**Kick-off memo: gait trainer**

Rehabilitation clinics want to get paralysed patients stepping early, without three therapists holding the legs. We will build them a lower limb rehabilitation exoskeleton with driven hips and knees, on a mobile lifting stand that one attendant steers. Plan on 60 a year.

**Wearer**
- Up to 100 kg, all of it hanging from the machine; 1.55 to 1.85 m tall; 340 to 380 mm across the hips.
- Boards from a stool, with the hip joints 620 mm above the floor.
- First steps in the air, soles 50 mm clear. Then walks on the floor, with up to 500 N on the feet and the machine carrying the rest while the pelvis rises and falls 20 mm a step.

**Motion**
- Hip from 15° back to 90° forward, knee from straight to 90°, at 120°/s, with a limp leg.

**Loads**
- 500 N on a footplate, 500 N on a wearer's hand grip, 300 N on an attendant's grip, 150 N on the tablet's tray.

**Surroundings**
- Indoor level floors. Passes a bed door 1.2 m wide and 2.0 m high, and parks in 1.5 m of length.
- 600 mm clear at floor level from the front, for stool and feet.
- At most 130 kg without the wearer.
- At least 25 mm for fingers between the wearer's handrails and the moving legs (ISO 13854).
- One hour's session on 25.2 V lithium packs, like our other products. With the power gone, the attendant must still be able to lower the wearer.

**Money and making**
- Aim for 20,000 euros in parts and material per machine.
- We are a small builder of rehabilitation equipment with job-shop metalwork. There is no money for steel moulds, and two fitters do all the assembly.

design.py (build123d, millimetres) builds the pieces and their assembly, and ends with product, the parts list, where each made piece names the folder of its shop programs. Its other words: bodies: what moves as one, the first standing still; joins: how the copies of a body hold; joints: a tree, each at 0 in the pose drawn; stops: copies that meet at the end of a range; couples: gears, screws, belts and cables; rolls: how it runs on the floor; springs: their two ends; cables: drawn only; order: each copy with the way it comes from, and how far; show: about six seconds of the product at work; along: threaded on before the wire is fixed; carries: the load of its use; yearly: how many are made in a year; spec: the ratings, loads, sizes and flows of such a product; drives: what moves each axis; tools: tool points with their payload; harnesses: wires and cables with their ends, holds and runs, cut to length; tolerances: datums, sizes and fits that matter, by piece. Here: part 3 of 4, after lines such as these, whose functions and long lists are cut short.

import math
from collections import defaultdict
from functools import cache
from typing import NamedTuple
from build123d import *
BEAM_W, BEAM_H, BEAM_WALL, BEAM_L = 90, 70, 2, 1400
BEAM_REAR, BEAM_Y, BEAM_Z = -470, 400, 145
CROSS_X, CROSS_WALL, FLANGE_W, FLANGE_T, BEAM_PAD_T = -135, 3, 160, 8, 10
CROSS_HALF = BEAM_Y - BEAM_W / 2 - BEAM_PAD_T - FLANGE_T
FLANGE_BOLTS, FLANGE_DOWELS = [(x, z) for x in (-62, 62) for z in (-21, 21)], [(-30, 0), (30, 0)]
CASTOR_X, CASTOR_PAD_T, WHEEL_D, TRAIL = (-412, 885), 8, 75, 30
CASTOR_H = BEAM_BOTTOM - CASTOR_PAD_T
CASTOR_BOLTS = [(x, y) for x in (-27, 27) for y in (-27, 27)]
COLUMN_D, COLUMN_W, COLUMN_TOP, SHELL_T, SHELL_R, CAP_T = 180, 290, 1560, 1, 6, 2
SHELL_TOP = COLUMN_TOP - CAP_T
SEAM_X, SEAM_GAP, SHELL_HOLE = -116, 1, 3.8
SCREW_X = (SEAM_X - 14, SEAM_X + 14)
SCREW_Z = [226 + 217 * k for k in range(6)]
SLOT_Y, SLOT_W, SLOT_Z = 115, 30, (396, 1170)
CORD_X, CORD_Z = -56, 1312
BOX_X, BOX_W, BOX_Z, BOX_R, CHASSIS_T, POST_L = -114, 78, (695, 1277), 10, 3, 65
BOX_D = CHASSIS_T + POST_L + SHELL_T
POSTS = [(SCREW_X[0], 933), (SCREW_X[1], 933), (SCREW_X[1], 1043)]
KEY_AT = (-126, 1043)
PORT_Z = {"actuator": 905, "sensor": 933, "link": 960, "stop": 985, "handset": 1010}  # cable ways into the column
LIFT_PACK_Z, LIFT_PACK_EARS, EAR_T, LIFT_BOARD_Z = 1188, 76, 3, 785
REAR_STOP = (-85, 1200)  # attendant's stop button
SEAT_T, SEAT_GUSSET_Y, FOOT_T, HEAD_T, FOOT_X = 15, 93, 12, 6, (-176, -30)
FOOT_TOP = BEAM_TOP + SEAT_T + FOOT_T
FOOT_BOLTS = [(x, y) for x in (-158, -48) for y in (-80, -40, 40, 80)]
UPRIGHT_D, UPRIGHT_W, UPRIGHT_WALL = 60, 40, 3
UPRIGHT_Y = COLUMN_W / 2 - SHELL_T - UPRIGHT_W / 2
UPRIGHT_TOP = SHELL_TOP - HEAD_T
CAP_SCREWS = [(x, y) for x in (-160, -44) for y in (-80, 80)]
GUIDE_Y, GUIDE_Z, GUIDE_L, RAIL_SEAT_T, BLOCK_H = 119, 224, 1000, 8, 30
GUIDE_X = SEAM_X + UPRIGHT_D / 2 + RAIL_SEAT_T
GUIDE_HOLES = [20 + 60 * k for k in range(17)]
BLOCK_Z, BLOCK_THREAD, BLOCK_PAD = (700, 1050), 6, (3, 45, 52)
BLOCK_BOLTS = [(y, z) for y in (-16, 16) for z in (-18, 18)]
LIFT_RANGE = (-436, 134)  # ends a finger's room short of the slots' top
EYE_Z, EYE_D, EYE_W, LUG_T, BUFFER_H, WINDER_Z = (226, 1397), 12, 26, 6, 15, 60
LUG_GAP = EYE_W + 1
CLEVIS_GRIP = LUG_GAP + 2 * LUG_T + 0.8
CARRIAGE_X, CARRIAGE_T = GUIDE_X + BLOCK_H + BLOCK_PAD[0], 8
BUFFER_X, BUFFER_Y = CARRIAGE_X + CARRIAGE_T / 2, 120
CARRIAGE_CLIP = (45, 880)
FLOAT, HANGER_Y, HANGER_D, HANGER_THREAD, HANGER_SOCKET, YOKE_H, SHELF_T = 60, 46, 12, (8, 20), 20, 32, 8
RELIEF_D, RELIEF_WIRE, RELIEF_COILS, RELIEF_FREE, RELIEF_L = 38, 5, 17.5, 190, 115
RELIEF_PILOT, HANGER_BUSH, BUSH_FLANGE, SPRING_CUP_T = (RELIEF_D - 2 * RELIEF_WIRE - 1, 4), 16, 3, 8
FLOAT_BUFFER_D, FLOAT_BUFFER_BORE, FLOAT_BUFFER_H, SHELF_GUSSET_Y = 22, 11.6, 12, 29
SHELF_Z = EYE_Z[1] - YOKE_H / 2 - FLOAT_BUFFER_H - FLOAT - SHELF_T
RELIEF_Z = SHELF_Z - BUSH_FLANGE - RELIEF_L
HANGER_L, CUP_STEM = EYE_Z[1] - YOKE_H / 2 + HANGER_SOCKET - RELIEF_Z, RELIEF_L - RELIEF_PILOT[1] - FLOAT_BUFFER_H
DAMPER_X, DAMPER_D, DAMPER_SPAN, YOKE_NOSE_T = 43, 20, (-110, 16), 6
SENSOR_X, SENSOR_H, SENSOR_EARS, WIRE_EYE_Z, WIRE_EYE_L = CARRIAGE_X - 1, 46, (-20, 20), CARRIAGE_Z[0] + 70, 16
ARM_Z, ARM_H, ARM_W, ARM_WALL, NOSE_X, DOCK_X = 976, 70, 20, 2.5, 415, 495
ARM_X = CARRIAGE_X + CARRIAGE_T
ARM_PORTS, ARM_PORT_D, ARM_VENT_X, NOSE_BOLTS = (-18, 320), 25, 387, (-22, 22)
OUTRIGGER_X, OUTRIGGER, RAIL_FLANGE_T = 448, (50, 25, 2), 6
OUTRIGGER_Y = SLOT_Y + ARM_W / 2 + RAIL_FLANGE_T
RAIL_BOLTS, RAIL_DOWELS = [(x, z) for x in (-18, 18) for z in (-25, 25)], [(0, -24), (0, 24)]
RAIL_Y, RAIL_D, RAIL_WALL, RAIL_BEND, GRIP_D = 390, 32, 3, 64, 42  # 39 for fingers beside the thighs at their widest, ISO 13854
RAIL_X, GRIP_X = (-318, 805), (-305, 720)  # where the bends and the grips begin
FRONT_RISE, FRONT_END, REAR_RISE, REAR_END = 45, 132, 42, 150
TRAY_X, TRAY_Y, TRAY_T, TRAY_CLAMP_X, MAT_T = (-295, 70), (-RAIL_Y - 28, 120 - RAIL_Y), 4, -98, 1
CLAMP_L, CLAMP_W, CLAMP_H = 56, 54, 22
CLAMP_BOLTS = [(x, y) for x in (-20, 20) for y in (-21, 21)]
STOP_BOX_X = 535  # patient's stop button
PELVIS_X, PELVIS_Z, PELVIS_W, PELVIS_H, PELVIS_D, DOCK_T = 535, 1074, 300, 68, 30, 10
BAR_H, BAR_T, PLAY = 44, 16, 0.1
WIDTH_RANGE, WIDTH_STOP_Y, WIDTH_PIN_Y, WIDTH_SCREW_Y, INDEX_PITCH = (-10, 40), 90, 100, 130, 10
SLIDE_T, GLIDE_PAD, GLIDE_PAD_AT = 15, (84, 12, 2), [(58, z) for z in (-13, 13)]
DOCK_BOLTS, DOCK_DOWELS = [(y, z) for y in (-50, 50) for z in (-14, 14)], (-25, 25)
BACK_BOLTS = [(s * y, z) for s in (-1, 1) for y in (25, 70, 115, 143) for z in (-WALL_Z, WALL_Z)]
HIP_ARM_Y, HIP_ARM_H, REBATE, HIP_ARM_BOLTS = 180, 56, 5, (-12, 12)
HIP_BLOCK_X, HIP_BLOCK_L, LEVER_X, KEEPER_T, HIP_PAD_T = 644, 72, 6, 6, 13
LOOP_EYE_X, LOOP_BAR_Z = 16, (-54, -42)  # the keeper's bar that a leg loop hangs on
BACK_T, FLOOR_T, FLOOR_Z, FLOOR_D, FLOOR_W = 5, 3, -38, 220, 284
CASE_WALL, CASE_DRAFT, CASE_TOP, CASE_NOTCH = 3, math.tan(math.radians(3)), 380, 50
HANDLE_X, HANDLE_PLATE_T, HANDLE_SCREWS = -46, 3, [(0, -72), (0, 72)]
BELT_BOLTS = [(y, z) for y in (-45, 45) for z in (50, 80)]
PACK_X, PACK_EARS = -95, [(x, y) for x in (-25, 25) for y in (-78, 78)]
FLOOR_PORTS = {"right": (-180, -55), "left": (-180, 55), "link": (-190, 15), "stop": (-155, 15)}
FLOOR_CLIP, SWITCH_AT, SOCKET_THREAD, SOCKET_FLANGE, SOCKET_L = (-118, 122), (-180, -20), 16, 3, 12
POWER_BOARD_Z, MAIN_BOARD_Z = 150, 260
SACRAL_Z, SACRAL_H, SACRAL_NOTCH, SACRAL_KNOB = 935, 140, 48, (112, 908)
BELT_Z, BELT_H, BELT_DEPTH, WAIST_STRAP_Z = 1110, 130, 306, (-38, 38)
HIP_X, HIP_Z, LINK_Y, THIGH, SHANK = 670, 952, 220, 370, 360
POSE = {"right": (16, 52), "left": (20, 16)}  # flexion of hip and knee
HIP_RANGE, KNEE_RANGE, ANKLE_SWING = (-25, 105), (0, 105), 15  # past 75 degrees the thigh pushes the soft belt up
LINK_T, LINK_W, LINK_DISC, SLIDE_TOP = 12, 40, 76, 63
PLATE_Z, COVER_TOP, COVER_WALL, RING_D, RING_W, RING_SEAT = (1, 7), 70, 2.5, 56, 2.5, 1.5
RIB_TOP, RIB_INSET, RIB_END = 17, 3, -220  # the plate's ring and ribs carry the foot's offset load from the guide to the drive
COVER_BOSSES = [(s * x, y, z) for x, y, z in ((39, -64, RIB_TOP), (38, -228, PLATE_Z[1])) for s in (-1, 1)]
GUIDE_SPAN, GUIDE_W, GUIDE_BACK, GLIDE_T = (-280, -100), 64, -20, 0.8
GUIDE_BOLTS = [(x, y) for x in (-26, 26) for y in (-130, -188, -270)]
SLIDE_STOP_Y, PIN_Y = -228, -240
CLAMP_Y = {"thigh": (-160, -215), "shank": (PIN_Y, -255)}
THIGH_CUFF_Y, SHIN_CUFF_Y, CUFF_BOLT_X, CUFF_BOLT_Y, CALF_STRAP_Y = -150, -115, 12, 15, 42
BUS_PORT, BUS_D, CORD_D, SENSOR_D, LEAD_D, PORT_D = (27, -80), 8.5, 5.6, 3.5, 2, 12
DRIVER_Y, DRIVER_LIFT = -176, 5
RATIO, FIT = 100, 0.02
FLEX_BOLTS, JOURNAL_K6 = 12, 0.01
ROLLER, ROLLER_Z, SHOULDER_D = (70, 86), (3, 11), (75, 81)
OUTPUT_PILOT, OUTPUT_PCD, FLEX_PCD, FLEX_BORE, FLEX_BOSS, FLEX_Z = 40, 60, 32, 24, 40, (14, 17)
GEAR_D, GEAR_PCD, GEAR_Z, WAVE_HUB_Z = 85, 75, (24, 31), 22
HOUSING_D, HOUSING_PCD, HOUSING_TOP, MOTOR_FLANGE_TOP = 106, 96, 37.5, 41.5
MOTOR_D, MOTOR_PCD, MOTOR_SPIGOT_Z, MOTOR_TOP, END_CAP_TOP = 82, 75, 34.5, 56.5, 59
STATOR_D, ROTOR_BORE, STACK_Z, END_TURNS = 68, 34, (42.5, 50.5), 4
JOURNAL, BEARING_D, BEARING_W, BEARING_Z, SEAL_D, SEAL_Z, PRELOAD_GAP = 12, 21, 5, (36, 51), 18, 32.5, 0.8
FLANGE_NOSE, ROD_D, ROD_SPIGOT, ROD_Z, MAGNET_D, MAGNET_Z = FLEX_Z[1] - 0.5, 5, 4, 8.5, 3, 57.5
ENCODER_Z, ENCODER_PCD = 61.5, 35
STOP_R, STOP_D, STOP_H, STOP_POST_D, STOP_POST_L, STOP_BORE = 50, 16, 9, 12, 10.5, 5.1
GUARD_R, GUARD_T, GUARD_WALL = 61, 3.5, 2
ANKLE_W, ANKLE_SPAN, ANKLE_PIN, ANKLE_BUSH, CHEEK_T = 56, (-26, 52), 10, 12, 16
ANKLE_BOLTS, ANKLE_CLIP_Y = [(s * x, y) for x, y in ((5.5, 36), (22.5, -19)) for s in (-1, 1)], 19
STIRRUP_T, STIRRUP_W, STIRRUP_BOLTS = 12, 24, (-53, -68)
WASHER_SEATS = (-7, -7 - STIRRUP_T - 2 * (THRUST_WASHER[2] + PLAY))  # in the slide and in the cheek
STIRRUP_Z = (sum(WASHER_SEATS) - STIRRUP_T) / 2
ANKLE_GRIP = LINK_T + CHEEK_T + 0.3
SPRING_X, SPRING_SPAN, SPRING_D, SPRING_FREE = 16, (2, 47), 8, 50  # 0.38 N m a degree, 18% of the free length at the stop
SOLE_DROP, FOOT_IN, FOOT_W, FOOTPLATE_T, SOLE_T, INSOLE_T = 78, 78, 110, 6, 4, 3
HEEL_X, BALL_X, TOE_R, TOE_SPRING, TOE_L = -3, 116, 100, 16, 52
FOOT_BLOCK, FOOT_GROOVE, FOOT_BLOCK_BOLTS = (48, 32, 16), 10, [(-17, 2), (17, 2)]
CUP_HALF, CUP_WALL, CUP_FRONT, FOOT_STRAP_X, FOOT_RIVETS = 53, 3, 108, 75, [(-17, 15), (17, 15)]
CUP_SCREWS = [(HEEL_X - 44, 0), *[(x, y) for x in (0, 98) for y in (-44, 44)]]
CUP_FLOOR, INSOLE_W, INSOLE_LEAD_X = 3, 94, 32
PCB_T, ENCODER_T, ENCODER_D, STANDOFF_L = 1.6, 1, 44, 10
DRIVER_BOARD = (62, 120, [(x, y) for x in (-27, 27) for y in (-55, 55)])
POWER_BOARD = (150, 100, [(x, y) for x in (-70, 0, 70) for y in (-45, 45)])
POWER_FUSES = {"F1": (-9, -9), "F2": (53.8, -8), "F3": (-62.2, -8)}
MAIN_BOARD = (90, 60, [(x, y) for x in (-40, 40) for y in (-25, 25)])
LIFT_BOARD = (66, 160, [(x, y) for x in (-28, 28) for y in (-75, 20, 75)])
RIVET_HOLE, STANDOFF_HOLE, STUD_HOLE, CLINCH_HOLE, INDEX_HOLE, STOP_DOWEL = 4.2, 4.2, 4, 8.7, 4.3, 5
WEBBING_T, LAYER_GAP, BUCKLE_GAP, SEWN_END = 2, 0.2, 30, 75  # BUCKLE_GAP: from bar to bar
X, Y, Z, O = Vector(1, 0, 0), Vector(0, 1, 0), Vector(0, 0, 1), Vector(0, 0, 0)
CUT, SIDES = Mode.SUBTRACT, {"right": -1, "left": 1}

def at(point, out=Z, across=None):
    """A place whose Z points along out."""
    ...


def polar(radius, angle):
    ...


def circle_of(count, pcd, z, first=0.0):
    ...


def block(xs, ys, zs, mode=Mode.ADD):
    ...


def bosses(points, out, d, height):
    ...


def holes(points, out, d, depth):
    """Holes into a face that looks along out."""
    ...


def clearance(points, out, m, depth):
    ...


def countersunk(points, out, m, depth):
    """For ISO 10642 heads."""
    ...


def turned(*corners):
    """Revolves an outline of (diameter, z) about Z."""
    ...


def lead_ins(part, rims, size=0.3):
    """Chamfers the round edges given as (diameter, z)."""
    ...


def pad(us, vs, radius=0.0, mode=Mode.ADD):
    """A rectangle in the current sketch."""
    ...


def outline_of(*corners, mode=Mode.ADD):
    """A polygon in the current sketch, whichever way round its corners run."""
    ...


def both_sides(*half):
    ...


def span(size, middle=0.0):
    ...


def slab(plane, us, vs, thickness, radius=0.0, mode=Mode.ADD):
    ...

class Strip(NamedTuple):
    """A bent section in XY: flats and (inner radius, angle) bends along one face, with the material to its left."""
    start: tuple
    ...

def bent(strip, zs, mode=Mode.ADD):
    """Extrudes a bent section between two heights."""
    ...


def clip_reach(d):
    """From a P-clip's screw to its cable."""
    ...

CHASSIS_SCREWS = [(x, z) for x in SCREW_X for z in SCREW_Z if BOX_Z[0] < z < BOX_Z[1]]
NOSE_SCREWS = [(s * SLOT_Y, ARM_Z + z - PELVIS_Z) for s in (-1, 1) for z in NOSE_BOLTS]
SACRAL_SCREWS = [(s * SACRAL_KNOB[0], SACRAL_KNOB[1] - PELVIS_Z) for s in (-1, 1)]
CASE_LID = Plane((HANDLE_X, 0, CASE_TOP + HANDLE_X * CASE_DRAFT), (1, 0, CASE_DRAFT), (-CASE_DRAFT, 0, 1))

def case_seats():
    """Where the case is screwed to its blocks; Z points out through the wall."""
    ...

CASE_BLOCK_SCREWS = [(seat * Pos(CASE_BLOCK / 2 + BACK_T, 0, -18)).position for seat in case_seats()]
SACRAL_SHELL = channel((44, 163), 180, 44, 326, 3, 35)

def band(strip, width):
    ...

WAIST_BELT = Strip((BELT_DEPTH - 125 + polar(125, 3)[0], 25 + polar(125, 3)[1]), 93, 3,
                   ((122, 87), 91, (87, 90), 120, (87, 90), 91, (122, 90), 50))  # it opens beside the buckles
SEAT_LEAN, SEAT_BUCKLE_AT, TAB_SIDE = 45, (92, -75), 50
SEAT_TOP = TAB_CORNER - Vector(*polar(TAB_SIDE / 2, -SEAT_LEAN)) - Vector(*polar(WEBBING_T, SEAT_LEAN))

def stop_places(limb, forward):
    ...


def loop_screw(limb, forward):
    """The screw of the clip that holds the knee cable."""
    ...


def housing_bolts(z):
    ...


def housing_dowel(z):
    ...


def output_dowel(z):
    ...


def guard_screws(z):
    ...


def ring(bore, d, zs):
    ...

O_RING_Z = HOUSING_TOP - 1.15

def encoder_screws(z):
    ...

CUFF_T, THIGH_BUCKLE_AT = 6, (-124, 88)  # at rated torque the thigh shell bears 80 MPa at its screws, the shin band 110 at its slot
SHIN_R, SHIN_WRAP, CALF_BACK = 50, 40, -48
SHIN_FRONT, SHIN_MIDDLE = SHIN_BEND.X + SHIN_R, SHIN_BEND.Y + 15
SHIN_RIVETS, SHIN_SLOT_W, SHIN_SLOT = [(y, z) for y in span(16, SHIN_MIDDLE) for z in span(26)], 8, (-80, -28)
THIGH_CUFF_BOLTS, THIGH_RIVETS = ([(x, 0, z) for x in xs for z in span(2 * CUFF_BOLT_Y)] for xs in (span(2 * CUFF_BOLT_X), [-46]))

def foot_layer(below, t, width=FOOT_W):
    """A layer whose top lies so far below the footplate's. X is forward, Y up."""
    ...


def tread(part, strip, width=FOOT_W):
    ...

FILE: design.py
def make_heel_cup():
    """Its floor runs on to the toe, as the bed of the insole"""
    inside = 2 * (CUP_HALF - CUP_WALL)
    with BuildPart() as p:
        for inset, z, mode in ((0, 0, Mode.ADD), (CUP_WALL, CUP_FLOOR, CUT)):
            with BuildSketch(Plane.XY.offset(z)):
                with Locations((HEEL_X, 0)):
                    Circle(CUP_HALF - inset)
                pad((HEEL_X, CUP_FRONT), span(2 * (CUP_HALF - inset)))
            extrude(amount=62, mode=mode)
        with BuildSketch(Plane.XZ) as s:
            outline_of((-56, 66), (-30, 26), (CUP_FRONT - 6, 26), (CUP_FRONT + 12, -4), (CUP_FRONT + 12, 66))
            fillet(s.vertices().filter_by_position(Axis.Y, 25, 27), 14)
        extrude(amount=FOOT_W, both=True, mode=CUT)
        with BuildPart(mode=Mode.PRIVATE) as floor:
            tread(floor, foot_layer(-CUP_FLOOR, CUP_FLOOR, inside), inside)
        add(floor.part, rotation=(90, 0, 0))
        block(span(6, INSOLE_LEAD_X), span(FOOT_W), (CUP_FLOOR, CUP_FLOOR + INSOLE_T + 2), CUT)
        countersunk([(x, y, CUP_FLOOR) for x, y in CUP_SCREWS], Z, 3, CUP_FLOOR)
        holes([(FOOT_STRAP_X + x, CUP_HALF, z) for x, z in FOOT_RIVETS], Y, RIVET_HOLE, 2 * CUP_HALF)
    return p.part


def make_force_insole():
    """The shoe stands on it alone, from heel to toe."""
    with BuildPart() as p:
        tread(p, foot_layer(-CUP_FLOOR - INSOLE_T, INSOLE_T, INSOLE_W), INSOLE_W)
    return p.part


FOOT_STRAP_TOP = 104
FOOT_STRAP = Strip((CUP_HALF + WEBBING_T, 4), 90, WEBBING_T, (FOOT_STRAP_TOP - 34, (28, 90), 10)).doubled(0, 90)  # X across the foot, Y up
INSTEP_PAD = Strip((CUP_HALF, FOOT_STRAP_TOP - 50), 90, 8, (20, (20, 90), 50, (20, 90), 20))


def make_foot_strap():
    with BuildPart() as p:
        bent(FOOT_STRAP, span(50))
        holes([(CUP_HALF, y, z) for z, y in FOOT_RIVETS], -X, RIVET_HOLE, FOOT_STRAP.t)
    return p.part


def make_instep_pad():
    return band(INSTEP_PAD, 60)


# ---------------------------------------------------------------- Boards and standard parts
def bare_board(width, length, screws):
    with BuildPart() as p:
        slab(Plane.XY, span(width), span(length), PCB_T)
        holes(screws, -Z, 3.2, PCB_T)
    return p.part


def make_driver_board():
    return bare_board(*DRIVER_BOARD)


def make_power_board():
    with BuildPart() as p:
        add(bare_board(*POWER_BOARD))
        holes(POWER_FUSES.values(), -Z, 2.4, PCB_T)  # for the fuse holders' pegs
    return p.part


def make_main_board():
    return bare_board(*MAIN_BOARD)


def make_lift_board():
    return bare_board(*LIFT_BOARD)


def make_encoder_board():
    with BuildPart() as p:
        bosses([O], Z, ENCODER_D, ENCODER_T)
        holes(encoder_screws(0), -Z, 2.7, ENCODER_T)
    return p.part


def socket(top, across_flats, depth):
    with BuildSketch(Plane.XY.offset(top)) as key:
        RegularPolygon(across_flats / 2, 6, major_radius=False)
    extrude(key.sketch, -depth, mode=CUT)


def make_cap_screw(m, length):
    head = {3: 5.5, 4: 7, 5: 8.5, 6: 10, 8: 13, 10: 16}[m]
    with BuildPart() as p:
        turned((0, -length), (m, -length), (m, 0), (head, 0), (head, m), (0, m))
        socket(m, 0.8 * m, 0.55 * m)
    return p.part


def make_button_screw(m, length):
    head = {2.5: 4.7, 3: 5.7, 4: 7.6, 5: 9.5, 6: 10.5}[m]
    with BuildPart() as p:
        turned((0, -length), (m, -length), (m, 0), (head, 0), (0.9 * head, 0.22 * m), (0.8 * m, 0.55 * m), (0, 0.55 * m))
        socket(0.55 * m, 0.6 * m, 0.35 * m)
    return p.part


def make_sunk_screw(m, length):
    with BuildPart() as p:
        turned((0, -length), (m, -length), (m, -0.62 * m), (2.24 * m, 0), (0, 0))
        socket(0, 0.6 * m, 0.4 * m)
    return p.part


def make_set_screw(m, length):
    with BuildPart() as p:
        turned((0, -length), (m - 1.2, -length), (m, 0.6 - length), (m, 0), (0, 0))
        socket(0, m / 2, 0.6 * m)
    return p.part


def make_dowel(d, length):
    with BuildPart() as p:
        bosses([O], Z, d, length)
        lead_ins(p, [(d, 0), (d, length)], d / 10)
    return p.part


def make_rivet(d, grip_length):
    with BuildPart() as p:
        turned((0, 2.4), (d, 1.7), (7, 0), (d, 0), (d, -grip_length), (7, -grip_length), (d, -grip_length - 1.7), (0, -grip_length - 2.4))
    return p.part


def make_lock_nut(m):
    with BuildPart() as p:
        with BuildSketch():
            RegularPolygon((m + 3) / 2, 6, major_radius=False)
            Circle(m / 2, mode=CUT)
        extrude(amount=m + 1)
    return p.part


def make_washer(m):
    return ring(m + 0.3, 2 * m, (0, m / 5))


def make_stud(m, length):
    with BuildPart() as p:
        bosses([O], Z, m, length)
        lead_ins(p, [(m, length)], 0.5)
    return p.part


def make_clinch_nut():
    with BuildPart() as p:
        turned((6, -0.9), (CLINCH_HOLE, -0.9), (CLINCH_HOLE, 0), (11, 0), (11, 4), (6, 4))
    return p.part


def make_e_clip(groove, d, thickness):
    with BuildPart() as p:
        add(ring(groove, d, (0, thickness)))
        block((0, d), span(0.82 * groove), (0, thickness), CUT)
    return p.part


def make_cable_clip(d, m):
    """A P-clip about its screw; the cable runs along X."""
    with BuildPart() as p:
        with BuildSketch(Plane.YZ):
            pad((-5, clip_reach(d)), (0, 2))
            with Locations((clip_reach(d), d / 2 + 1)):
                Circle(d / 2 + 1)
                Circle(d / 2, mode=CUT)
        extrude(amount=5, both=True)
        clearance([O], -Z, m, 2)
    return p.part


def make_grommet(bore, wall, hole=PORT_D, rim=16):
    """In a wall from z = 0 down."""
    with BuildPart() as p:
        turned((bore, 1.5), (rim - 1, 1.5), (rim, 0), (hole, 0), (hole, -wall), (hole + 2, -wall), (hole, -wall - 1.5), (bore, -wall - 1.5))
    return p.part


def make_bearing_inner_ring():
    return ring(JOURNAL, 14.9, (0, BEARING_W))


def make_bearing_outer_ring():
    return ring(15.1, BEARING_D, (0, BEARING_W))


def make_wave_spring():
    return ring(16.5, BEARING_D - 0.4, (0, PRELOAD_GAP))


def make_ankle_bush():
    """Over size as sold, drawn as pressed in"""
    return ring(ANKLE_PIN + FIT, ANKLE_BUSH, (0, STIRRUP_T))


def make_encoder_spacer():
    return ring(2.7, 5, (0, ENCODER_Z - END_CAP_TOP))


def make_board_spacer():
    return ring(3.2, 6, (0, DRIVER_LIFT))


def make_standoff():
    return ring(3, STANDOFF_HOLE, (0, STANDOFF_L))


def make_insert(m, length):
    return ring(m, m + 1, (-length, 0))


# ---------------------------------------------------------------- Assembly
# Every screw in metal but those of covers and hand settings goes in with medium thread locker, which also seals the output flanges' holes.
# Heat-set inserts and self-clinching nuts, studs and standoffs stand as pressed
PLACES, BODIES = defaultdict(list), defaultdict(list)
JOINS, JOINTS, STOPS, COUPLES, DRIVES, SPRINGS, WHEELS, TOOLS = ([] for _ in range(8))
FITTED = {}  # copies and places that the wiring refers to


class Bench:
    """A group that is built aside. Places and ways are given in its own frame."""

    def __init__(self, name, body, frame=Location()):
        self.name, self.body, self.frame, self.steps = name, body, frame, []

    def within(self, place, body=None):
        other = Bench(self.name, body or self.body, self.frame * place)
        other.steps = self.steps
        return other

    def point(self, p):
        return [round(v, 3) for v in (self.frame * Pos(Vector(p))).position]

    def way(self, v):
        return [round(c, 6) for c in (self.frame * Pos(v)).position - self.frame.position]

    def copy(self, piece, place=Location(), body=None):
        PLACES[piece].append(self.frame * place)
        name = f"{piece}-{len(PLACES[piece])}"
        BODIES[body or self.body].append(name)
        return name

    def step(self, names, *moves, **words):
        if len(moves) == 1:
            words |= {"from": self.way(moves[0].normalized()), "travel": moves[0].length}
        elif moves:
            words["path"] = [self.way(m) for m in moves]
        self.steps.append({"put": names, **words})

    def put(self, piece, place=Location(), *moves, body=None, join=None, **words):
        """One copy, or one at each of a list of places. join: how, and to which copies."""
        names = [self.copy(piece, q, body) for q in (place if isinstance(place, list) else [place])]
        self.step(names, *moves, **words)
        if join:
            JOINS.extend([name, other, join[0]] for name in names for other in join[1:])
        return names if isinstance(place, list) else names[0]

    def fix(self, piece, points, out, travel=None, **words):
        """Screws, nuts, pins and the like, on a face that looks along out."""
        travel = travel or float(piece.rpartition("x")[2]) + 3
        return self.put(piece, [at(q, out) for q in points], out * travel, **words)

    def mount(self, other, *moves):
        self.steps.append({"group": other.name, "steps": other.steps})
        self.step(["@" + other.name], *moves)

    def joint(self, name, kind, on, moves, point=O, axis=Z, **words):
        JOINTS.append({"name": name, "type": kind, "on": on, "moves": moves, "at": self.point(point), "axis": self.way(axis), **words})

    def clip(self, key, piece, d, point, out, along, screw="Button screw M3x6"):
        place = at(point, out, along)
        name = self.put(piece, place, out * 12)
        self.fix(screw, [Vector(point) + out * 2], out)
        FITTED[key] = {"by": name, "at": self.within(place).point((0, clip_reach(d), d / 2 + 1)), "along": self.way(along)}

    def grommet(self, key, piece, wall, point, out, host):
        name, = self.fix(piece, [point], out, 12, join=("snap", host))
        FITTED[key] = {"by": name, "at": self.point(Vector(point) - out * wall / 2), "along": self.way(out)}

    def buckled(self, name, buckle, place, strap, places):
        """A group: a buckle with its straps threaded in and sewn round its bars."""
        group = Bench(name, self.body, self.frame)
        clasp = group.put(buckle, place)
        return group, [group.put(strap, q, in_place="threaded", join=("sew", clasp)) for q in places]

    def setting(self, name, moves, point, out, axis, travel, slide, dowel, on=None):
        """A slide that is set by hand: its index plunger, its joint and its two stops."""
        pin = self.copy("Plunger pin", at(point, out), name + " pin")
        self.step([self.copy("Plunger body", at(point, out)), pin], out * 25)
        self.joint(name + " pin", "slide", self.body, name + " pin", point, out, range=[0, 6], holds_by=[pin, pin.replace("pin", "body")])
        self.joint(name, "slide", on or self.body, moves, point, axis, range=list(travel), after={name + " pin": 6}, holds_by=[pin, slide])
        STOPS.extend({"joint": name, "at": end, "between": [slide, dowel]} for end in travel)

def build_base(main):
    cross = Bench("cross beam", "stand", Pos(CROSS_X, 0, BEAM_Z))
    tube, flanges = cross.put("Cross beam"), {}
    for s in (-1, 1):
        flanges[s] = cross.put("Beam flange", at(Y * s * CROSS_HALF, Y * s, X), Y * s * 20, join=("weld", tube))  # MIG fillets
    seat = cross.put("Column seat", Pos(-CROSS_X, 0, BEAM_H / 2), Z * 20, join=("weld", tube))
    cross.put("Seat gusset", [Pos(BEAM_W / 2, y, BEAM_H / 2) for y in span(2 * SEAT_GUSSET_Y)], X * 70, join=("weld", tube, seat))
    for s, flange in flanges.items():
        cross.fix("Dowel 10x16", [(x, s * CROSS_HALF, z) for x, z in FLANGE_DOWELS], Y * s, join=("press", flange))
    main.mount(cross)
    for side, s in SIDES.items():
        beam = Bench(f"{side} side beam", "stand", Pos(0, s * BEAM_Y, BEAM_Z))
        tube = beam.put("Side beam", at(X * BEAM_REAR, Z * -s, X))
        beam.put("Beam pad", at((CROSS_X, -s * BEAM_W / 2, 0), Y * -s, X), Y * -s * 20, join=("weld", tube))
        beam.put("Castor pad", [at((x, 0, -BEAM_H / 2), -Z, X) for x in CASTOR_X], Z * -20, join=("weld", tube))
        beam.put("Tube plug", at(X * BEAM_REAR, -X, Y), X * -25, join=("press", tube))
        beam.put("Tube plug", at(X * (BEAM_REAR + BEAM_L), X, Y), X * 25, join=("press", tube))
        main.mount(beam, Y * s * 40)
        main.fix("Cap screw M8x16", [(CROSS_X + x, s * CROSS_HALF, BEAM_Z + z) for x, z in FLANGE_BOLTS], Y * -s)
        for end, kind, x in zip(("rear", "front"), ("Brake castor", "Castor"), CASTOR_X):
            castor, name, axle = main.within(Pos(x, s * BEAM_Y, CASTOR_H)), f"{side} {end}", (-TRAIL, 0, WHEEL_D / 2 - CASTOR_H)
            wheel = castor.copy(kind + " wheel", at(axle, Y), name + " wheel")
            castor.step([castor.copy(kind + " plate"), castor.copy(kind + " fork", body=name + " fork"), wheel], Y * s * 90)
            castor.fix("Button screw M6x10", [(u, v, -3) for u, v in CASTOR_BOLTS], -Z, 90)
            castor.joint(name + " swivel", "hinge", "stand", name + " fork")
            castor.joint(name + " wheel", "hinge", name + " fork", name + " wheel", axle, Y)
            WHEELS.append([name + " wheel", wheel])


def port_grommet(key):
    return "Sensor grommet" if key == "sensor" else "Grommet"


def build_lift(main):
    lugs, pin_head = span(LUG_GAP + LUG_T), -LUG_GAP / 2 - LUG_T
    spine = Bench("spine", "stand")
    foot, uprights = spine.put("Column foot", Pos(0, 0, FOOT_TOP - FOOT_T)), []
    for s in (-1, 1):
        uprights.append(spine.put("Upright", Pos(SEAM_X, s * UPRIGHT_Y), Z * 20, join=("weld", foot)))
        spine.put("Rail seat", at((GUIDE_X, s * GUIDE_Y, GUIDE_Z + GUIDE_L * (s < 0)), Z * s, X), X * 20, join=("weld", uprights[-1]))  # stitch welds
    spine.put("Foot lug", [at((SEAM_X, y, EYE_Z[0]), Y, -Z) for y in lugs], Z * 20, join=("weld", foot))
    spine.put("Column head", Pos(0, 0, UPRIGHT_TOP), Z * 20, join=("weld", *uprights))
    main.mount(spine, Z * 40)
    main.fix("Cap screw M10x25", [(x, y, FOOT_TOP) for x, y in FOOT_BOLTS], Z)
    for y in span(2 * GUIDE_Y):
        main.put("Guide rail", Pos(GUIDE_X, y, GUIDE_Z), X * 80)
        main.fix("Cap screw M5x16", [(GUIDE_X + 9, y, GUIDE_Z + z) for z in GUIDE_HOLES], X, 30)
        for z in BLOCK_Z:
            main.put("Guide block", Pos(GUIDE_X, y, z), Z * (GUIDE_Z + GUIDE_L + 50 - z), X * 80, body="carriage")
    low = main.fix("Buffer", [(BUFFER_X, y, FOOT_TOP) for y in span(2 * BUFFER_Y)], Z, 12)
    high = main.fix("Buffer", [(BUFFER_X, 0, UPRIGHT_TOP)], -Z, 12)
    inner = UPRIGHT_Y - UPRIGHT_W / 2
    for key, z in PORT_Z.items():
        main.grommet(key + " in", port_grommet(key), UPRIGHT_WALL, (SEAM_X, -inner, z), Y, uprights[0])
    main.clip("actuator", "Cord clip", CORD_D, (SCREW_X[0], -inner, SCREW_Z[2]), Y, Z)
    for key, x in zip(("stop", "handset"), SCREW_X):
        main.clip(key, "Cord clip", CORD_D, (x, -inner, SCREW_Z[4]), Y, Z)
    main.clip("link down", "Cord clip", CORD_D, (SCREW_X[0], -inner, SCREW_Z[3]), Y, -Z)
    main.clip("link", "Cord clip", CORD_D, (SCREW_X[0], inner, SCREW_Z[2]), -Y, Z)
    for k in (1, 2, 3):
        main.clip(f"sensor {k}", "Sensor clip", SENSOR_D, (SCREW_X[1], -inner, SCREW_Z[k]), Y, Z)
    main.put("Height sensor", Pos(SENSOR_X, 0, FOOT_TOP), Z * 20)
    main.fix("Button screw M4x8", [(SENSOR_X, y, FOOT_TOP + 2) for y in SENSOR_EARS], Z)

    carriage = Bench("carriage", "carriage")
    plate = carriage.put("Carriage plate", Pos(CARRIAGE_X, 0))
    for s in (-1, 1):
        arm = carriage.put("Arm", at((0, s * SLOT_Y, ARM_Z), Z * -s, X), X * 20, join=("weld", plate))
        carriage.put("Arm gusset", Pos(ARM_X, s * SLOT_Y, ARM_Z - ARM_H / 2), Z * -20, join=("weld", plate, arm))
        carriage.put("Arm nose", Pos(OUTRIGGER_X, s * SLOT_Y, ARM_Z), X * 20, join=("weld", arm))
    carriage.put("Carriage rib", [Pos(ARM_X, y) for y in lugs], X * 20, join=("weld", plate))
    shelf = carriage.put("Spring shelf", Pos(SEAM_X, 0, SHELF_Z), X * -20, join=("weld", plate))
    carriage.put("Shelf gusset", [Pos(CARRIAGE_X, y, SHELF_Z) for y in span(2 * SHELF_GUSSET_Y)], Z * -20, join=("weld", plate, shelf))
    carriage.put("Block pad", [Pos(CARRIAGE_X, y, z) for y in span(2 * GUIDE_Y) for z in BLOCK_Z], X * -20, join=("weld", plate))
    for x in ARM_PORTS:
        carriage.grommet(f"arm {x}", "Arm grommet", ARM_WALL, (x, SLOT_Y - ARM_W / 2, ARM_Z), -Y, arm)
    carriage.clip("carriage", "Cord clip", CORD_D, (CARRIAGE_X, *CARRIAGE_CLIP), -X, Z)
    carriage.put("Wire eye", at((CARRIAGE_X, 0, WIRE_EYE_Z), -X, -Z), X * -10)
    carriage.fix("Button screw M3x8", [(CARRIAGE_X - 2, 0, WIRE_EYE_Z)], -X)
    bushes = carriage.put("Hanger bush", [Pos(SEAM_X, y, SHELF_Z) for y in span(2 * HANGER_Y)], Z * -20, join=("press", shelf))
    damper = carriage.within(Pos(SEAM_X + DAMPER_X, 0, SHELF_Z))
    damper.step([damper.copy("Damper body"), damper.copy("Damper rod", Pos(0, 0, EYE_Z[1] + YOKE_H / 2 - YOKE_NOSE_T - SHELF_Z), "yoke")], Z * -140)
    damper.fix("Damper nut", [Z * SHELF_T], Z, 130)
    damper.fix("Damper nut", [O], -Z, 130)
    main.mount(carriage, X * 150)
    main.fix("Cap screw M5x16", [(ARM_X, u + y, row + z) for u in span(2 * GUIDE_Y) for row in BLOCK_Z for y, z in BLOCK_BOLTS], X, body="carriage")
    case, rod = main.copy("Actuator case", Pos(SEAM_X, 0, EYE_Z[0])), main.copy("Actuator rod", Pos(SEAM_X, 0, EYE_Z[1]), "yoke")
    main.step([case, rod], X * -120)
    main.fix("Clevis pin", [(SEAM_X, pin_head, EYE_Z[0])], -Y, 50)
    main.put("E-clip 9", at((SEAM_X, pin_head + CLEVIS_GRIP, EYE_Z[0]), Y, X), X * -60)
    main.joint("lift", "slide", "stand", "yoke", (SEAM_X, 0, ARM_Z), range=list(LIFT_RANGE))
    STOPS.extend({"joint": "lift", "at": end, "between": [plate, buffers[0]]} for end, buffers in zip(LIFT_RANGE, (low, high)))
    DRIVES.append({"joint": "lift", "by": [case, rod], "rated": 3000, "peak": 4000, "speed": 20, "brake": True})  # it locks itself
    build_relief(main.within(Pos(SEAM_X, 0), "yoke"), pin_head, shelf, bushes[0])


def build_relief(axis, pin_head, shelf, bush):
    top = EYE_Z[1] + YOKE_H / 2
    axis.put("Yoke", Pos(0, 0, EYE_Z[1]), Z * 45, X * -120)
    axis.fix("Clevis pin", [(pin_head, 0, EYE_Z[1])], -X, 50)
    axis.put("E-clip 9", at((pin_head + CLEVIS_GRIP, 0, EYE_Z[1]), X, Y), Y * -80, X * -120)
    axis.fix("Lock nut M5", [(DAMPER_X, 0, top)], Z, 15)
    uppers, lowers = [], []
    for side, s in SIDES.items():
        strut = Bench(f"{side} hanger", axis.body, axis.frame * Pos(0, s * HANGER_Y, RELIEF_Z))
        hanger = strut.put("Hanger")
        strut.put("Spring cup", Location(), Z * -RELIEF_L)
        strut.fix("Cap screw M8x25", [Z * -SPRING_CUP_T], -Z)
        lowers.append(strut.put("Float buffer", Pos(0, 0, CUP_STEM), Z * HANGER_L, join=("press", hanger)))
        spring = strut.put("Relief spring", Location(), Z * (HANGER_L + 10))
        SPRINGS.append({"copy": spring, "from": [axis.body, strut.point(O)], "to": ["carriage", strut.point(Z * RELIEF_L)]})
        uppers.append(axis.put("Float buffer", at((0, s * HANGER_Y, top - YOKE_H), -Z), X * -80, join=("press", hanger)))
        axis.mount(strut, Z * -RELIEF_L, X * -120)
    axis.fix("Cap screw M8x25", [(0, y, top) for y in span(2 * HANGER_Y)], Z)
    # The lift stops lowering when the feet of a standing wearer bear 500 N, and in any case 3 mm short of the float's top
    axis.joint("float", "slide", axis.body, "carriage", Z * SHELF_Z, range=[0, FLOAT], holds_by="load")
    STOPS.extend([{"joint": "float", "at": 0, "between": [bush, lowers[0]]}, {"joint": "float", "at": FLOAT, "between": [shelf, uppers[0]]}])


def build_column(main):
    front = main.put("Front shell", Location(), X * 630)
    main.grommet("cord", "Cord grommet", SHELL_T, (CORD_X, -COLUMN_W / 2, CORD_Z), -Y, front)
    rear = Bench("rear shell", "stand")
    rear.put("Rear shell")
    rear.fix("Stop button", [(-COLUMN_D, *REAR_STOP)], -X, 40)
    rear.fix("Button nut", [(SHELL_T - COLUMN_D, *REAR_STOP)], X, 40)
    main.mount(rear, X * -100)
    for s in (-1, 1):
        main.fix("Button screw M3x6", [(x, s * COLUMN_W / 2, z) for x in SCREW_X for z in SCREW_Z if s > 0 or (x, z) not in CHASSIS_SCREWS], Y * s)
    main.put("Column cap", Pos(0, 0, SHELL_TOP), Z * 20)
    main.fix("Button screw M4x8", [(x, y, COLUMN_TOP) for x, y in CAP_SCREWS], Z)

    wall = main.within(Pos(0, -COLUMN_W / 2))
    chassis = Bench("side chassis", "stand", wall.frame)
    plate = chassis.put("Side chassis")
    chassis.fix("Standoff", [(BOX_X + x, 0, LIFT_BOARD_Z + z) for x, z in LIFT_BOARD[2]], -Y, 15, join=("press", plate))
    chassis.fix("Stud M4x12", [(BOX_X, 0, z) for z in span(2 * LIFT_PACK_EARS, LIFT_PACK_Z)], -Y, join=("press", plate))
    main.mount(chassis, Y * -30)
    wall.fix("Button screw M3x8", [(x, -CHASSIS_T, z) for x, z in CHASSIS_SCREWS], -Y)
    wall.fix("Housing post", [(x, -CHASSIS_T, z) for x, z in POSTS], -Y, 15)
    for key, z in PORT_Z.items():
        wall.grommet(key + " out", port_grommet(key), CHASSIS_T, (SEAM_X, -CHASSIS_T, z), -Y, plate)
    wall.put("Lift battery", at((BOX_X, -CHASSIS_T, LIFT_PACK_Z), -Y, X), Y * -60)
    wall.fix("Lock nut M4", [(BOX_X, -CHASSIS_T - EAR_T, z) for z in span(2 * LIFT_PACK_EARS, LIFT_PACK_Z)], -Y, 15)
    fit_board(wall.within(at((BOX_X, -STANDOFF_L, LIFT_BOARD_Z), -Y, X)), "Lift board", LIFT_BOARD)
    housing = Bench("side housing", "stand", wall.frame)
    shell = housing.put("Side housing", at((BOX_X, 0, BOX_Z[0]), -Y, X))
    housing.put("Housing end", at(Y * (SHELL_T - BOX_D), -Y, X), Y * -20, join=("weld", shell))  # TIG, ground flush
    housing.fix("Key switch", [(KEY_AT[0], -BOX_D, KEY_AT[1])], -Y, 30)
    housing.fix("Switch nut", [(KEY_AT[0], SHELL_T - BOX_D, KEY_AT[1])], Y, 80)
    main.mount(housing, Y * -90)
    wall.fix("Button screw M3x8", [(x, -BOX_D, z) for x, z in POSTS], -Y)


def fit_board(bench, piece, board, screw="Button screw M3x6"):
    name = bench.put(piece, Location(), Z * 70)
    bench.fix(screw, [(x, y, PCB_T) for x, y in board[2]], Z)
    return name


def build_handrail(main, side):
    s = SIDES[side]
    rail = Bench(f"{side} handrail", "carriage", Pos(0, s * RAIL_Y, ARM_Z))
    tube = rail.put(f"Handrail {side}")
    outrigger = rail.put("Outrigger", at(X * OUTRIGGER_X, Z * s, X), Y * -s * 30, join=("weld", tube))  # TIG
    root = rail.within(at((OUTRIGGER_X, s * (OUTRIGGER_Y - RAIL_Y), 0), Y * -s, X))
    flange = root.put("Rail flange", Location(), Z * 20, join=("weld", outrigger))
    root.fix("Dowel 8x20", RAIL_DOWELS, Z, join=("press", flange))
    rail.put("Front grip", Pos(RAIL_X[1], 0), along=tube, join=("glue", tube))
    rail.put("Rear grip", at(X * RAIL_X[0], Vector(0, *polar(1, 90 + s * (90 - REAR_RISE))), -X), along=tube, join=("glue", tube))
    clamp = rail.within(Pos(TRAY_CLAMP_X if side == "right" else STOP_BOX_X, 0))
    for out in (Z, -Z):
        clamp.put("Rail clamp", at(O, out, X), out * 30)
    if side == "right":
        tray = clamp.put("Tray", Pos(0, 0, CLAMP_H), Z * 20)
        clamp.fix("Sunk screw M4x55", [(x, y, CLAMP_H + TRAY_T) for x, y in CLAMP_BOLTS], Z)
        clamp.fix("Lock nut M4", [(x, y, -CLAMP_H) for x, y in CLAMP_BOLTS], -Z, 15)
        clamp.put("Tray mat", Pos(0, 0, CLAMP_H + TRAY_T), Z * 20, join=("glue", tray))
    else:
        clamp.put("Stop box", Pos(0, 0, CLAMP_H), Z * 20)
        clamp.fix("Cap screw M4x50", [(x, y, -CLAMP_H) for x, y in CLAMP_BOLTS], -Z)
    main.mount(rail, Y * s * 40)
    main.fix("Cap screw M6x20", [(OUTRIGGER_X + x, s * OUTRIGGER_Y, ARM_Z + z) for x, z in RAIL_BOLTS], Y * s, body="carriage")


def build_pelvis(pelvis):
    behind = -PELVIS_D - DOCK_T
    pelvis.put("Dock plate", Pos(-PELVIS_D, 0), X * 40)
    pelvis.fix("Sunk screw M8x25", [(-PELVIS_D, y, z) for y, z in NOSE_SCREWS], X)
    beam = Bench("pelvis beam", "carriage", pelvis.frame)
    body = beam.put("Pelvis beam")
    beam.fix("Dowel 8x20", [(behind + 21, y, 0) for y in DOCK_DOWELS], -X, join=("press", body))
    dowels = beam.fix("Dowel 5x20", [(1 - PELVIS_D, y, 0) for y in span(2 * WIDTH_STOP_Y)], X, 35, join=("press", body))
    pelvis.mount(beam, X * 40)

    floor = Bench("pack floor", "carriage", pelvis.frame * Pos(0, 0, FLOOR_Z))
    sheet = floor.put("Pack floor", at(O, -Y, X))
    floor.fix("Stud M4x12", [(PACK_X + x, y) for x, y in PACK_EARS], Z, join=("press", sheet))
    floor.put("Rocker switch", at(SWITCH_AT, -Z, X), Z * -25, join=("snap", sheet))
    for key, port in FLOOR_PORTS.items():
        FITTED[key + " socket"], = floor.fix("Leg socket" if key in SIDES else key.title() + " socket", [port], -Z, 20)
        floor.fix("Socket nut", [(*port, FLOOR_T)], Z, 15)
    for side, s in SIDES.items():
        floor.clip(side + " pack", "Bus clip", BUS_D, (FLOOR_CLIP[0], s * FLOOR_CLIP[1]), -Z, Vector(*polar(1, 90 - 50 * s)), "Button screw M4x12")
        floor.fix("Lock nut M4", [(FLOOR_CLIP[0], s * FLOOR_CLIP[1], FLOOR_T)], Z, 15)
    pelvis.mount(floor, X * -20, Z * 120)
    pelvis.fix("Cap screw M8x25", [(behind - FLOOR_T, y, z) for y, z in DOCK_BOLTS], -X)
    pelvis.put("Main battery", Pos(PACK_X, 0, FLOOR_Z + FLOOR_T), Z * 100)
    pelvis.fix("Lock nut M4", [(PACK_X + x, y, FLOOR_Z + FLOOR_T + EAR_T) for x, y in PACK_EARS], Z, 15)

    for (side, s), dowel in zip(SIDES.items(), dowels):
        arm = Bench(f"{side} hip arm", f"{side} hip arm", pelvis.frame)
        slide = arm.put("Pelvis slide", at(X * -BAR_T / 2, Z, X * s))
        for out in (X, -X):
            arm.put("Glide pad", [at(Vector(-BAR_T / 2, s * y, z) + out * (BAR_T / 2 - GLIDE_PAD[2]), out, Y) for y, z in GLIDE_PAD_AT], out * 10)
        FITTED[arm.name] = arm.put("Hip arm", at(Y * s * HIP_ARM_Y, Y * s, X), Y * s * 20)
        arm.fix("Sunk screw M8x25", [(-BAR_T / 2, s * (HIP_ARM_Y + BAR_T), z) for z in HIP_ARM_BOLTS], Y * s)
        pelvis.mount(arm, X * 40)
        pelvis.setting(f"{side} width", arm.body, (-BAR_T / 2, s * WIDTH_PIN_Y, -BAR_H / 2), -Z, Y * s, WIDTH_RANGE, slide, dowel)
        pelvis.fix("Width screw", [(-BAR_T / 2, s * WIDTH_SCREW_Y, (PLAY - BAR_H) / 2)], -Z, 20)

    back = Bench("back plate", "carriage", pelvis.frame)
    plate = back.put("Back plate")
    back.put("Case block", list(case_seats()), X * -20)
    back.fix("Sunk screw M4x12", CASE_BLOCK_SCREWS, X)
    for piece, board, height in (("Power board", POWER_BOARD, POWER_BOARD_Z), ("Main board", MAIN_BOARD, MAIN_BOARD_Z)):
        back.fix("Standoff", [(BACK_T, y, height + z) for y, z in board[2]], -X, 15, join=("press", plate))
        fit_board(back.within(at((BACK_T - STANDOFF_L, 0, height), -X, -Y)), piece, board)
    pelvis.mount(back, X * 60)
    pelvis.fix("Sunk screw M5x16", [(BACK_T, y, z) for y, z in BACK_BOLTS], X)
    TOOLS.append({"on": plate, "at": [HIP_X + 30, 0, PELVIS_Z], "payload_kg": 100})

    sacral = Bench("sacral pad", "carriage", Pos(PELVIS_X - PELVIS_D, 0, SACRAL_Z))
    shell = sacral.put("Sacral shell")
    sacral.fix("Clinch nut", [(SACRAL_SHELL.t, y, z + PELVIS_Z - SACRAL_Z) for y, z in SACRAL_SCREWS], X, 50, join=("press", shell))
    sacral.put("Sacral pad", Location(), X * 60, join=("glue", shell))
    pelvis.mount(sacral, X * 60)
    pelvis.fix("Pad screw", [(behind + 17, y, z) for y, z in SACRAL_SCREWS], -X, 25)


def fit_belt(pelvis):
    waist = Bench("waist belt", "carriage", Pos(PELVIS_X + BACK_T, 0, BELT_Z))
    belt = waist.put("Waist belt")
    for out in (Z, -Z):
        waist.put("Belt pad", at(O, out, X), Z * 140, join=("glue", belt))
    for level, z in zip(("lower", "upper"), WAIST_STRAP_Z):
        pair, straps = waist.buckled(f"{level} waist straps", "Wide buckle", at((BELT_DEPTH + WEBBING_T, 0, z), X, Y),
                                     "Waist strap", [at(Z * z, out, X) for out in (Z, -Z)])
        waist.mount(pair, X * 180)
        JOINS.extend([strap, belt, "sew"] for strap in straps)
    pelvis.mount(waist, X * 60)
    strip = pelvis.put("Belt plate", Pos(BACK_T + WAIST_BELT.t, 0), X * 30)
    pelvis.fix("Button screw M5x20", [(BACK_T + WAIST_BELT.t + 3, y, z) for y, z in BELT_BOLTS], X)
    for s in (-1, 1):
        pelvis.put("Lock nut M5", [at((0, y, z), -X) for y, z in BELT_BOLTS if s * y > 0], X * -20, Y * s * 140)
    pelvis.put("Lumbar pad", Pos(BACK_T + WAIST_BELT.t + 3, 0), X * 30, join=("glue", strip))


def close_back_unit(pelvis):
    case = Bench("back case", "carriage", pelvis.frame)
    case.put("Back case")
    lid = case.within(CASE_LID.location)
    lid.put("Carry handle", Location(), Z * 10)
    lid.put("Handle plate", Pos(0, 0, -CASE_WALL), Z * -15, X * 80)
    lid.put("Button screw M5x14", [at((x, y, -CASE_WALL - HANDLE_PLATE_T), -Z) for x, y in HANDLE_SCREWS], Z * -20, X * 70)
    pelvis.mount(case, X * -50, Z * 450)
    for seat in case_seats():
        pelvis.within(seat).fix("Button screw M4x12", [Z * (CASE_WALL + 0.8)], Z)
    pelvis.put("Back pad", Pos(BACK_T, 0), X * 40, join=("glue", "Back plate-1"))  # hook-and-loop tape


def build_motor(frame, name, limb):
    rotor = Bench(name + " rotor", name + " rotor", frame)
    shaft = rotor.put("Rotor shaft")
    magnets = rotor.put("Rotor", Location(), Z * 25, join=("glue", shaft))
    for z, way in zip(BEARING_Z, (-Z, Z)):
        rings = [rotor.copy("Bearing inner ring", Pos(0, 0, z)), rotor.copy("Bearing outer ring", Pos(0, 0, z), limb)]
        rotor.step(rings, way * 30)
        JOINS.append([rings[0], shaft, "press"])
    motor = Bench(name + " motor", limb, frame)
    housing = motor.put("Motor housing")
    motor.put("Shaft seal", Pos(0, 0, SEAL_Z), Z * 30, join=("press", housing))
    stator = motor.put("Stator", Location(), Z * 30, join=("glue", housing))
    motor.mount(rotor, Z * 45)
    motor.put("Wave spring", Pos(0, 0, BEARING_Z[1] + BEARING_W), Z * 10)
    motor.put("End cap", Location(), Z * 15)
    motor.fix("Button screw M3x8", circle_of(4, MOTOR_PCD, END_CAP_TOP, 45), Z)
    motor.put("Ring magnet", Pos(0, 0, MAGNET_Z), Z * 10, body=rotor.body, join=("glue", shaft))
    generator = motor.put("Wave generator", Location(), Z * -20, body=rotor.body)
    motor.put("E-clip 8", Pos(0, 0, WAVE_HUB_Z - 1), X * -60, body=rotor.body)
    return motor, stator, magnets, generator


def build_limb(side, limb, frame, link):
    """A limb's plate with its drive and boards. link: the body that the output flange belongs to."""
    forward, joint = -SIDES[side], f"{side} {'hip' if limb == 'thigh' else 'knee'}"
    unit = Bench(f"{side} {limb}", f"{side} {limb}", frame)
    pose, ends, axis = (POSE[side][0], HIP_RANGE, Z * forward) if limb == "thigh" else (POSE[side][1], KNEE_RANGE, Z * -forward)
    output = unit.within(Rot(0, 0, -axis.Z * pose), link)
    plate = unit.put("Limb plate")
    unit.put("Glide strip", Location(), Z * -10, join=("glue", plate))
    seat = Pos(0, 0, ROLLER_Z[0])
    unit.step([unit.copy("Roller outer ring", seat), unit.copy("Roller inner ring", seat, link)], Z * 20)
    flange = output.put("Output flange", Location(), Z * 25)
    doweled = Bench(joint + " housing", unit.body, frame)
    housing = doweled.put("Gear housing")
    for z, out in ((RIB_TOP + 6.5, -Z), (HOUSING_TOP - 6.5, Z)):
        doweled.fix("Dowel 3x10", housing_dowel(z), out, join=("press", housing))
    unit.mount(doweled, Z * 20)
    cup = output.put("Flexspline", Location(), Z * 30)
    output.fix("Cap screw M4x10", circle_of(FLEX_BOLTS, FLEX_PCD, FLEX_Z[1]), Z, 35)
    unit.put("Circular spline", Location(), Z * 20)
    unit.fix("Cap screw M3x12", circle_of(12, GEAR_PCD, GEAR_Z[1]), Z, 25)
    unit.put("O-ring", Pos(0, 0, (O_RING_Z + HOUSING_TOP) / 2), Z * 10)
    motor, stator, magnets, generator = build_motor(frame, joint, unit.body)
    rod = output.put("Encoder rod", Location(), Z * 40, join=("press", flange))
    output.put("Disc magnet", Pos(0, 0, MAGNET_Z), Z * 10, join=("glue", rod))
    unit.mount(motor, Z * 50)
    unit.fix("Cap screw M4x35", housing_bolts(MOTOR_FLANGE_TOP), Z)
    unit.fix("Encoder spacer", encoder_screws(END_CAP_TOP), Z, 10)
    encoder = unit.put("Encoder board", Pos(0, 0, ENCODER_Z), Z * 10)
    unit.fix("Button screw M2.5x8", encoder_screws(ENCODER_Z + ENCODER_T), Z)
    unit.fix("Board spacer", [(x, DRIVER_Y + y, PLATE_Z[1]) for x, y in DRIVER_BOARD[2]], Z, 10)
    driver = fit_board(unit.within(Pos(0, DRIVER_Y, PLATE_Z[1] + DRIVER_LIFT)), "Driver board", DRIVER_BOARD, "Cap screw M3x12")
    for x, y in both_sides(BUS_PORT):
        used = limb == "thigh" and x * forward < 0
        unit.grommet(unit.name + (" port" if used else " blank"), "Plate grommet" if used else "Blanking plug", PLATE_Z[1] - PLATE_Z[0], (x, y, PLATE_Z[1]), Z, plate)
    unit.clip(unit.name + " loop", "Bus clip", BUS_D, loop_screw(limb, forward), Z, -X if limb == "thigh" else X, "Button screw M4x6")
    buffers = unit.fix("Stop buffer", stop_places(limb, forward), -Z, 10)
    unit.fix("Stop post", stop_places(limb, forward), -Z, 15)
    unit.fix("Button screw M5x20", [(x, y, z - STOP_POST_L) for x, y, z in stop_places(limb, forward)], -Z)
    output.put("Bearing spacer", Location(), Z * -15)
    output.fix("Dowel 4x12", output_dowel(7), -Z, join=("press", flange))
    arm = output.put(f"Hip link {side}" if limb == "thigh" else "Thigh slide", Location(), Z * -20)
    output.fix("Cap screw M5x16", circle_of(8, OUTPUT_PCD, 5.5 - LINK_T, 22.5), -Z, 25)
    output.put("Stop guard", Location(), Z * -20)
    output.fix("Sunk screw M3x8", guard_screws(-LINK_T - GUARD_T), -Z)

    unit.joint(joint, "hinge", link, unit.body, axis=axis, range=[a - pose for a in ends])
    STOPS.extend({"joint": joint, "at": end - pose, "between": [buffer, arm]} for end, buffer in zip(ends, buffers))
    unit.joint(joint + " rotor", "hinge", unit.body, joint + " rotor", Z * STACK_Z[0], axis)
    COUPLES.append({"follows": joint + " rotor", "drive": joint, "ratio": RATIO, "between": [generator, cup], "unit": True})
    # 0.6 and 1.5 N m at the motor, 70% through the gear; the knee's driver limits its peak
    DRIVES.append({"joint": joint, "by": [stator, magnets], "rated": 40, "peak": 100 if limb == "thigh" else 70, "speed": 150, "brake": False})
    FITTED[unit.name] = {"bench": unit, "plate": plate, "stator": stator, "encoder": encoder, "driver": driver}
    return unit, arm


def fit_guide(unit, side, limb, slide, moves, travel):
    """Shuts a slide in on the limb's inner face."""
    front = X * -SIDES[side]
    guide = Bench(unit.name + " guide", unit.body, unit.frame)
    body = guide.put("Slide guide")
    dowel, = guide.fix("Dowel 5x16", [(0, SLIDE_STOP_Y, GUIDE_BACK)], Z, 25, join=("press", body))
    unit.mount(guide, Z * -30)
    unit.fix("Cap screw M5x20", [(x, y, GUIDE_BACK + 7) for x, y in GUIDE_BOLTS], -Z, 30)
    middle = Z * -LINK_T / 2
    unit.setting(unit.name + " length", moves, front * LINK_W / 2 + Y * PIN_Y + middle, front, -Y, travel, slide, dowel)
    screw, length = ("Length screw", 0) if limb == "thigh" else ("Set screw M8x12", 12)
    unit.fix(screw, [front * ((PLAY - LINK_W) / 2 - length) + Y * y + middle for y in CLAMP_Y[limb]], -front, 35)


def build_foot(side, frame):
    forward, name = -SIDES[side], f"{side} foot"
    foot = Bench(name, name, frame)
    sole = foot.within(at((0, -SOLE_DROP, -FOOT_IN), Y, X * forward))
    plate = sole.put(f"Footplate {side}", at(O, -Y, X))
    sole.put(f"Sole {side}", at(O, -Y, X), Z * -30, join=("glue", plate))
    heel, straps = sole.buckled(f"{side} heel cup", "Wide buckle", at((FOOT_STRAP_X, 0, FOOT_STRAP_TOP), Z, Y),
                                "Foot strap", [at(X * FOOT_STRAP_X, X * s, Y * s) for s in (-1, 1)])
    cup = heel.put("Heel cup", Location(), Z * -40)
    for s in (-1, 1):
        heel.fix("Rivet 4x5", [(FOOT_STRAP_X + x, s * (CUP_HALF + FOOT_STRAP.t), z) for x, z in FOOT_RIVETS], Y * s)
    sole.mount(heel, Z * 30)
    sole.fix("Sunk screw M3x8", [(x, y, CUP_FLOOR) for x, y in CUP_SCREWS], Z)
    insole = sole.put("Force insole", at(O, -Y, X), Z * 30, X * 260, join=("glue", cup))
    sole.put("Instep pad", at(X * FOOT_STRAP_X, X, Y), X * 70, join=("glue", straps[0]))

    ankle = Bench(f"{side} ankle", f"{side} shank slide", frame)
    cheek = ankle.put("Ankle cheek")
    ankle.put("Thrust washer", Pos(0, 0, WASHER_SEATS[1]), Z * 20, join=("glue", cheek))  # bonded by its steel back
    stirrup = ankle.put("Stirrup", Pos(0, 0, STIRRUP_Z), Z * 20, body=name)
    ankle.put("Ankle bush", Pos(0, 0, STIRRUP_Z), Z * 20, body=name, join=("press", stirrup))
    for x in span(2 * SPRING_X):
        ends = [(x, y, STIRRUP_Z + STIRRUP_T / 2) for y in SPRING_SPAN]
        spring = ankle.put("Ankle spring", at(ends[0], Y), Z * 20)
        SPRINGS.append({"copy": spring, "from": [name, ankle.point(ends[0])], "to": [ankle.body, ankle.point(ends[1])]})
    lid = Bench(f"{side} slide with washer", ankle.body, frame)
    slide = lid.put("Shank slide")
    lid.put("Thrust washer", at(Z * WASHER_SEATS[0], -Z), Z * -10, join=("glue", slide))
    ankle.mount(lid, Z * 10)
    ankle.fix("Sunk screw M4x25", ANKLE_BOLTS, Z)
    ankle.put("Ankle pin", Location(), Z * 35)
    ankle.put("E-clip 8", Pos(0, 0, -ANKLE_GRIP - 1), X * -40)
    ankle.clip(f"{side} ankle", "Lead clip", LEAD_D, Y * ANKLE_CLIP_Y, Z, Y * -forward, "Button screw M4x6")
    bracket = ankle.put("Foot block", Location(), Z * 30, body=name)
    ankle.fix("Sunk screw M6x25", [(0, y, STIRRUP_Z) for y in STIRRUP_BOLTS], -Z, body=name)
    ankle.mount(foot, Y * -120)
    ankle.fix("Sunk screw M6x20", [(x, -SOLE_DROP - FOOTPLATE_T, z) for x, z in FOOT_BLOCK_BOLTS], -Y, 30, body=name)
    ankle.joint(ankle.name, "hinge", ankle.body, name, Z * (STIRRUP_Z + STIRRUP_T / 2), Z * forward, range=list(span(2 * ANKLE_SWING)))
    STOPS.extend({"joint": ankle.name, "at": end, "between": [stirrup, cheek]} for end in span(2 * ANKLE_SWING))
    FITTED[name] = {"bench": foot, "insole": insole, "block": bracket}
    return ankle, slide


def fit_cover(main, side, limb):
    frame, name = FITTED[f"{side} {limb}"]["bench"].frame, f"{side} {limb}"
    cover = Bench(name + " cover", name, frame)
    shell = cover.put(f"{limb.title()} cover {side}")
    cover.fix("Insert M3x6", COVER_BOSSES, -Z, join=("press", shell))
    light = cover.put("Light ring", Pos(0, 0, COVER_TOP), Z * 10, join=("glue", shell))
    cover.put("Joint cap", Pos(0, 0, COVER_TOP), Z * 10, join=("glue", light))
    unit = main.within(frame, name)
    unit.mount(cover, Z * 64)
    for x, y, z in COVER_BOSSES:
        screw, travel = ("Cap screw M3x25", 28) if z == RIB_TOP else ("Cap screw M3x12", 24)
        unit.put(screw, at((x, y, PLATE_Z[0]), -Z), Z * -travel, X * math.copysign(90, x))
    return unit

def fit_cuffs(thigh, shank, side):
    forward = -SIDES[side]
    seat = thigh.within(at((0, THIGH_CUFF_Y, GUIDE_BACK), Y * -forward, X * -forward))
    cuff = Bench(f"{side} thigh cuff", thigh.body, seat.frame)
    shell = cuff.put("Thigh shell")
    loop, (strap,) = cuff.buckled(f"{side} thigh strap", "Wide buckle", at(THIGH_BUCKLE_AT, -X, Y), "Thigh strap", [Location()])
    cuff.mount(loop, Z * 70)
    JOINS.append([strap, shell, "glue"])
    cuff.fix("Rivet 4x8", THIGH_RIVETS, -Y)
    seat.mount(cuff, Y * 15)
    seat.fix("Button screw M5x12", [(x, CUFF_T, z) for x, _, z in THIGH_CUFF_BOLTS], Y)
    seat.put("Thigh pad", Location(), Z * 80 * forward, join=("glue", strap))  # hook-and-loop tape

    cuff = Bench(f"{side} shin cuff", shank.body, shank.frame * at((0, SHIN_CUFF_Y, GUIDE_BACK), Y * forward, X * forward))
    cuff.put("Shin band")
    plate = cuff.put("Shin plate", Location(), X * -30)
    cuff.fix("Rivet 4x9", [(SHIN_FRONT + CUFF_T, y, z) for y, z in SHIN_RIVETS], X)
    for k, z in enumerate(span(2 * CALF_STRAP_Y), 1):
        loop, (strap,) = cuff.buckled(f"{side} calf strap {k}", "Narrow buckle", at((CALF_BACK, SHIN_MIDDLE, z), -X, Y), "Calf strap", [Pos(0, 0, z)])
        cuff.mount(loop, Z * 2 * z)
        cuff.fix("Rivet 4x5", [(SHIN_FRONT + WEBBING_T, SHIN_MIDDLE, z)], X)
        cuff.put("Calf pad", Pos(0, 0, z), Z * 2 * z, join=("glue", strap))
    cuff.put("Shin pad", Location(), Z * 150, join=("glue", plate))
    shank.mount(cuff, Z * -15)
    for piece, washer in (("Washer M5", 0), ("Button screw M5x14", 1)):
        shank.fix(piece, [(x, SHIN_CUFF_Y, GUIDE_BACK - CUFF_T - washer) for x in span(2 * CUFF_BOLT_X)], -Z, 17)


def fit_leg_loop(main, side):
    s = SIDES[side]
    bar = main.within(at((HIP_BLOCK_X + LOOP_EYE_X, s * (HIP_ARM_Y - WEBBING_T), PELVIS_Z + LOOP_BAR_Z[1]), X * s, Y * s), f"{side} hip bracket")
    slope = bar.within(at(SEAT_TOP, Vector(*polar(s, 90 + SEAT_LEAN)), Z * s))
    loop, (strap,) = slope.buckled(f"{side} leg loop", "Seat buckle", at(SEAT_BUCKLE_AT, X, Y), "Seat strap", [Location()])
    loop.put("Seat pad", Location(), Z * 90, join=("glue", strap))
    main.mount(loop, X * 250)
    tab = bar.put("Seat tab", in_place="threaded", join=("sew", strap))
    JOINS.append([tab, FITTED[side + " keeper"], "linked"])
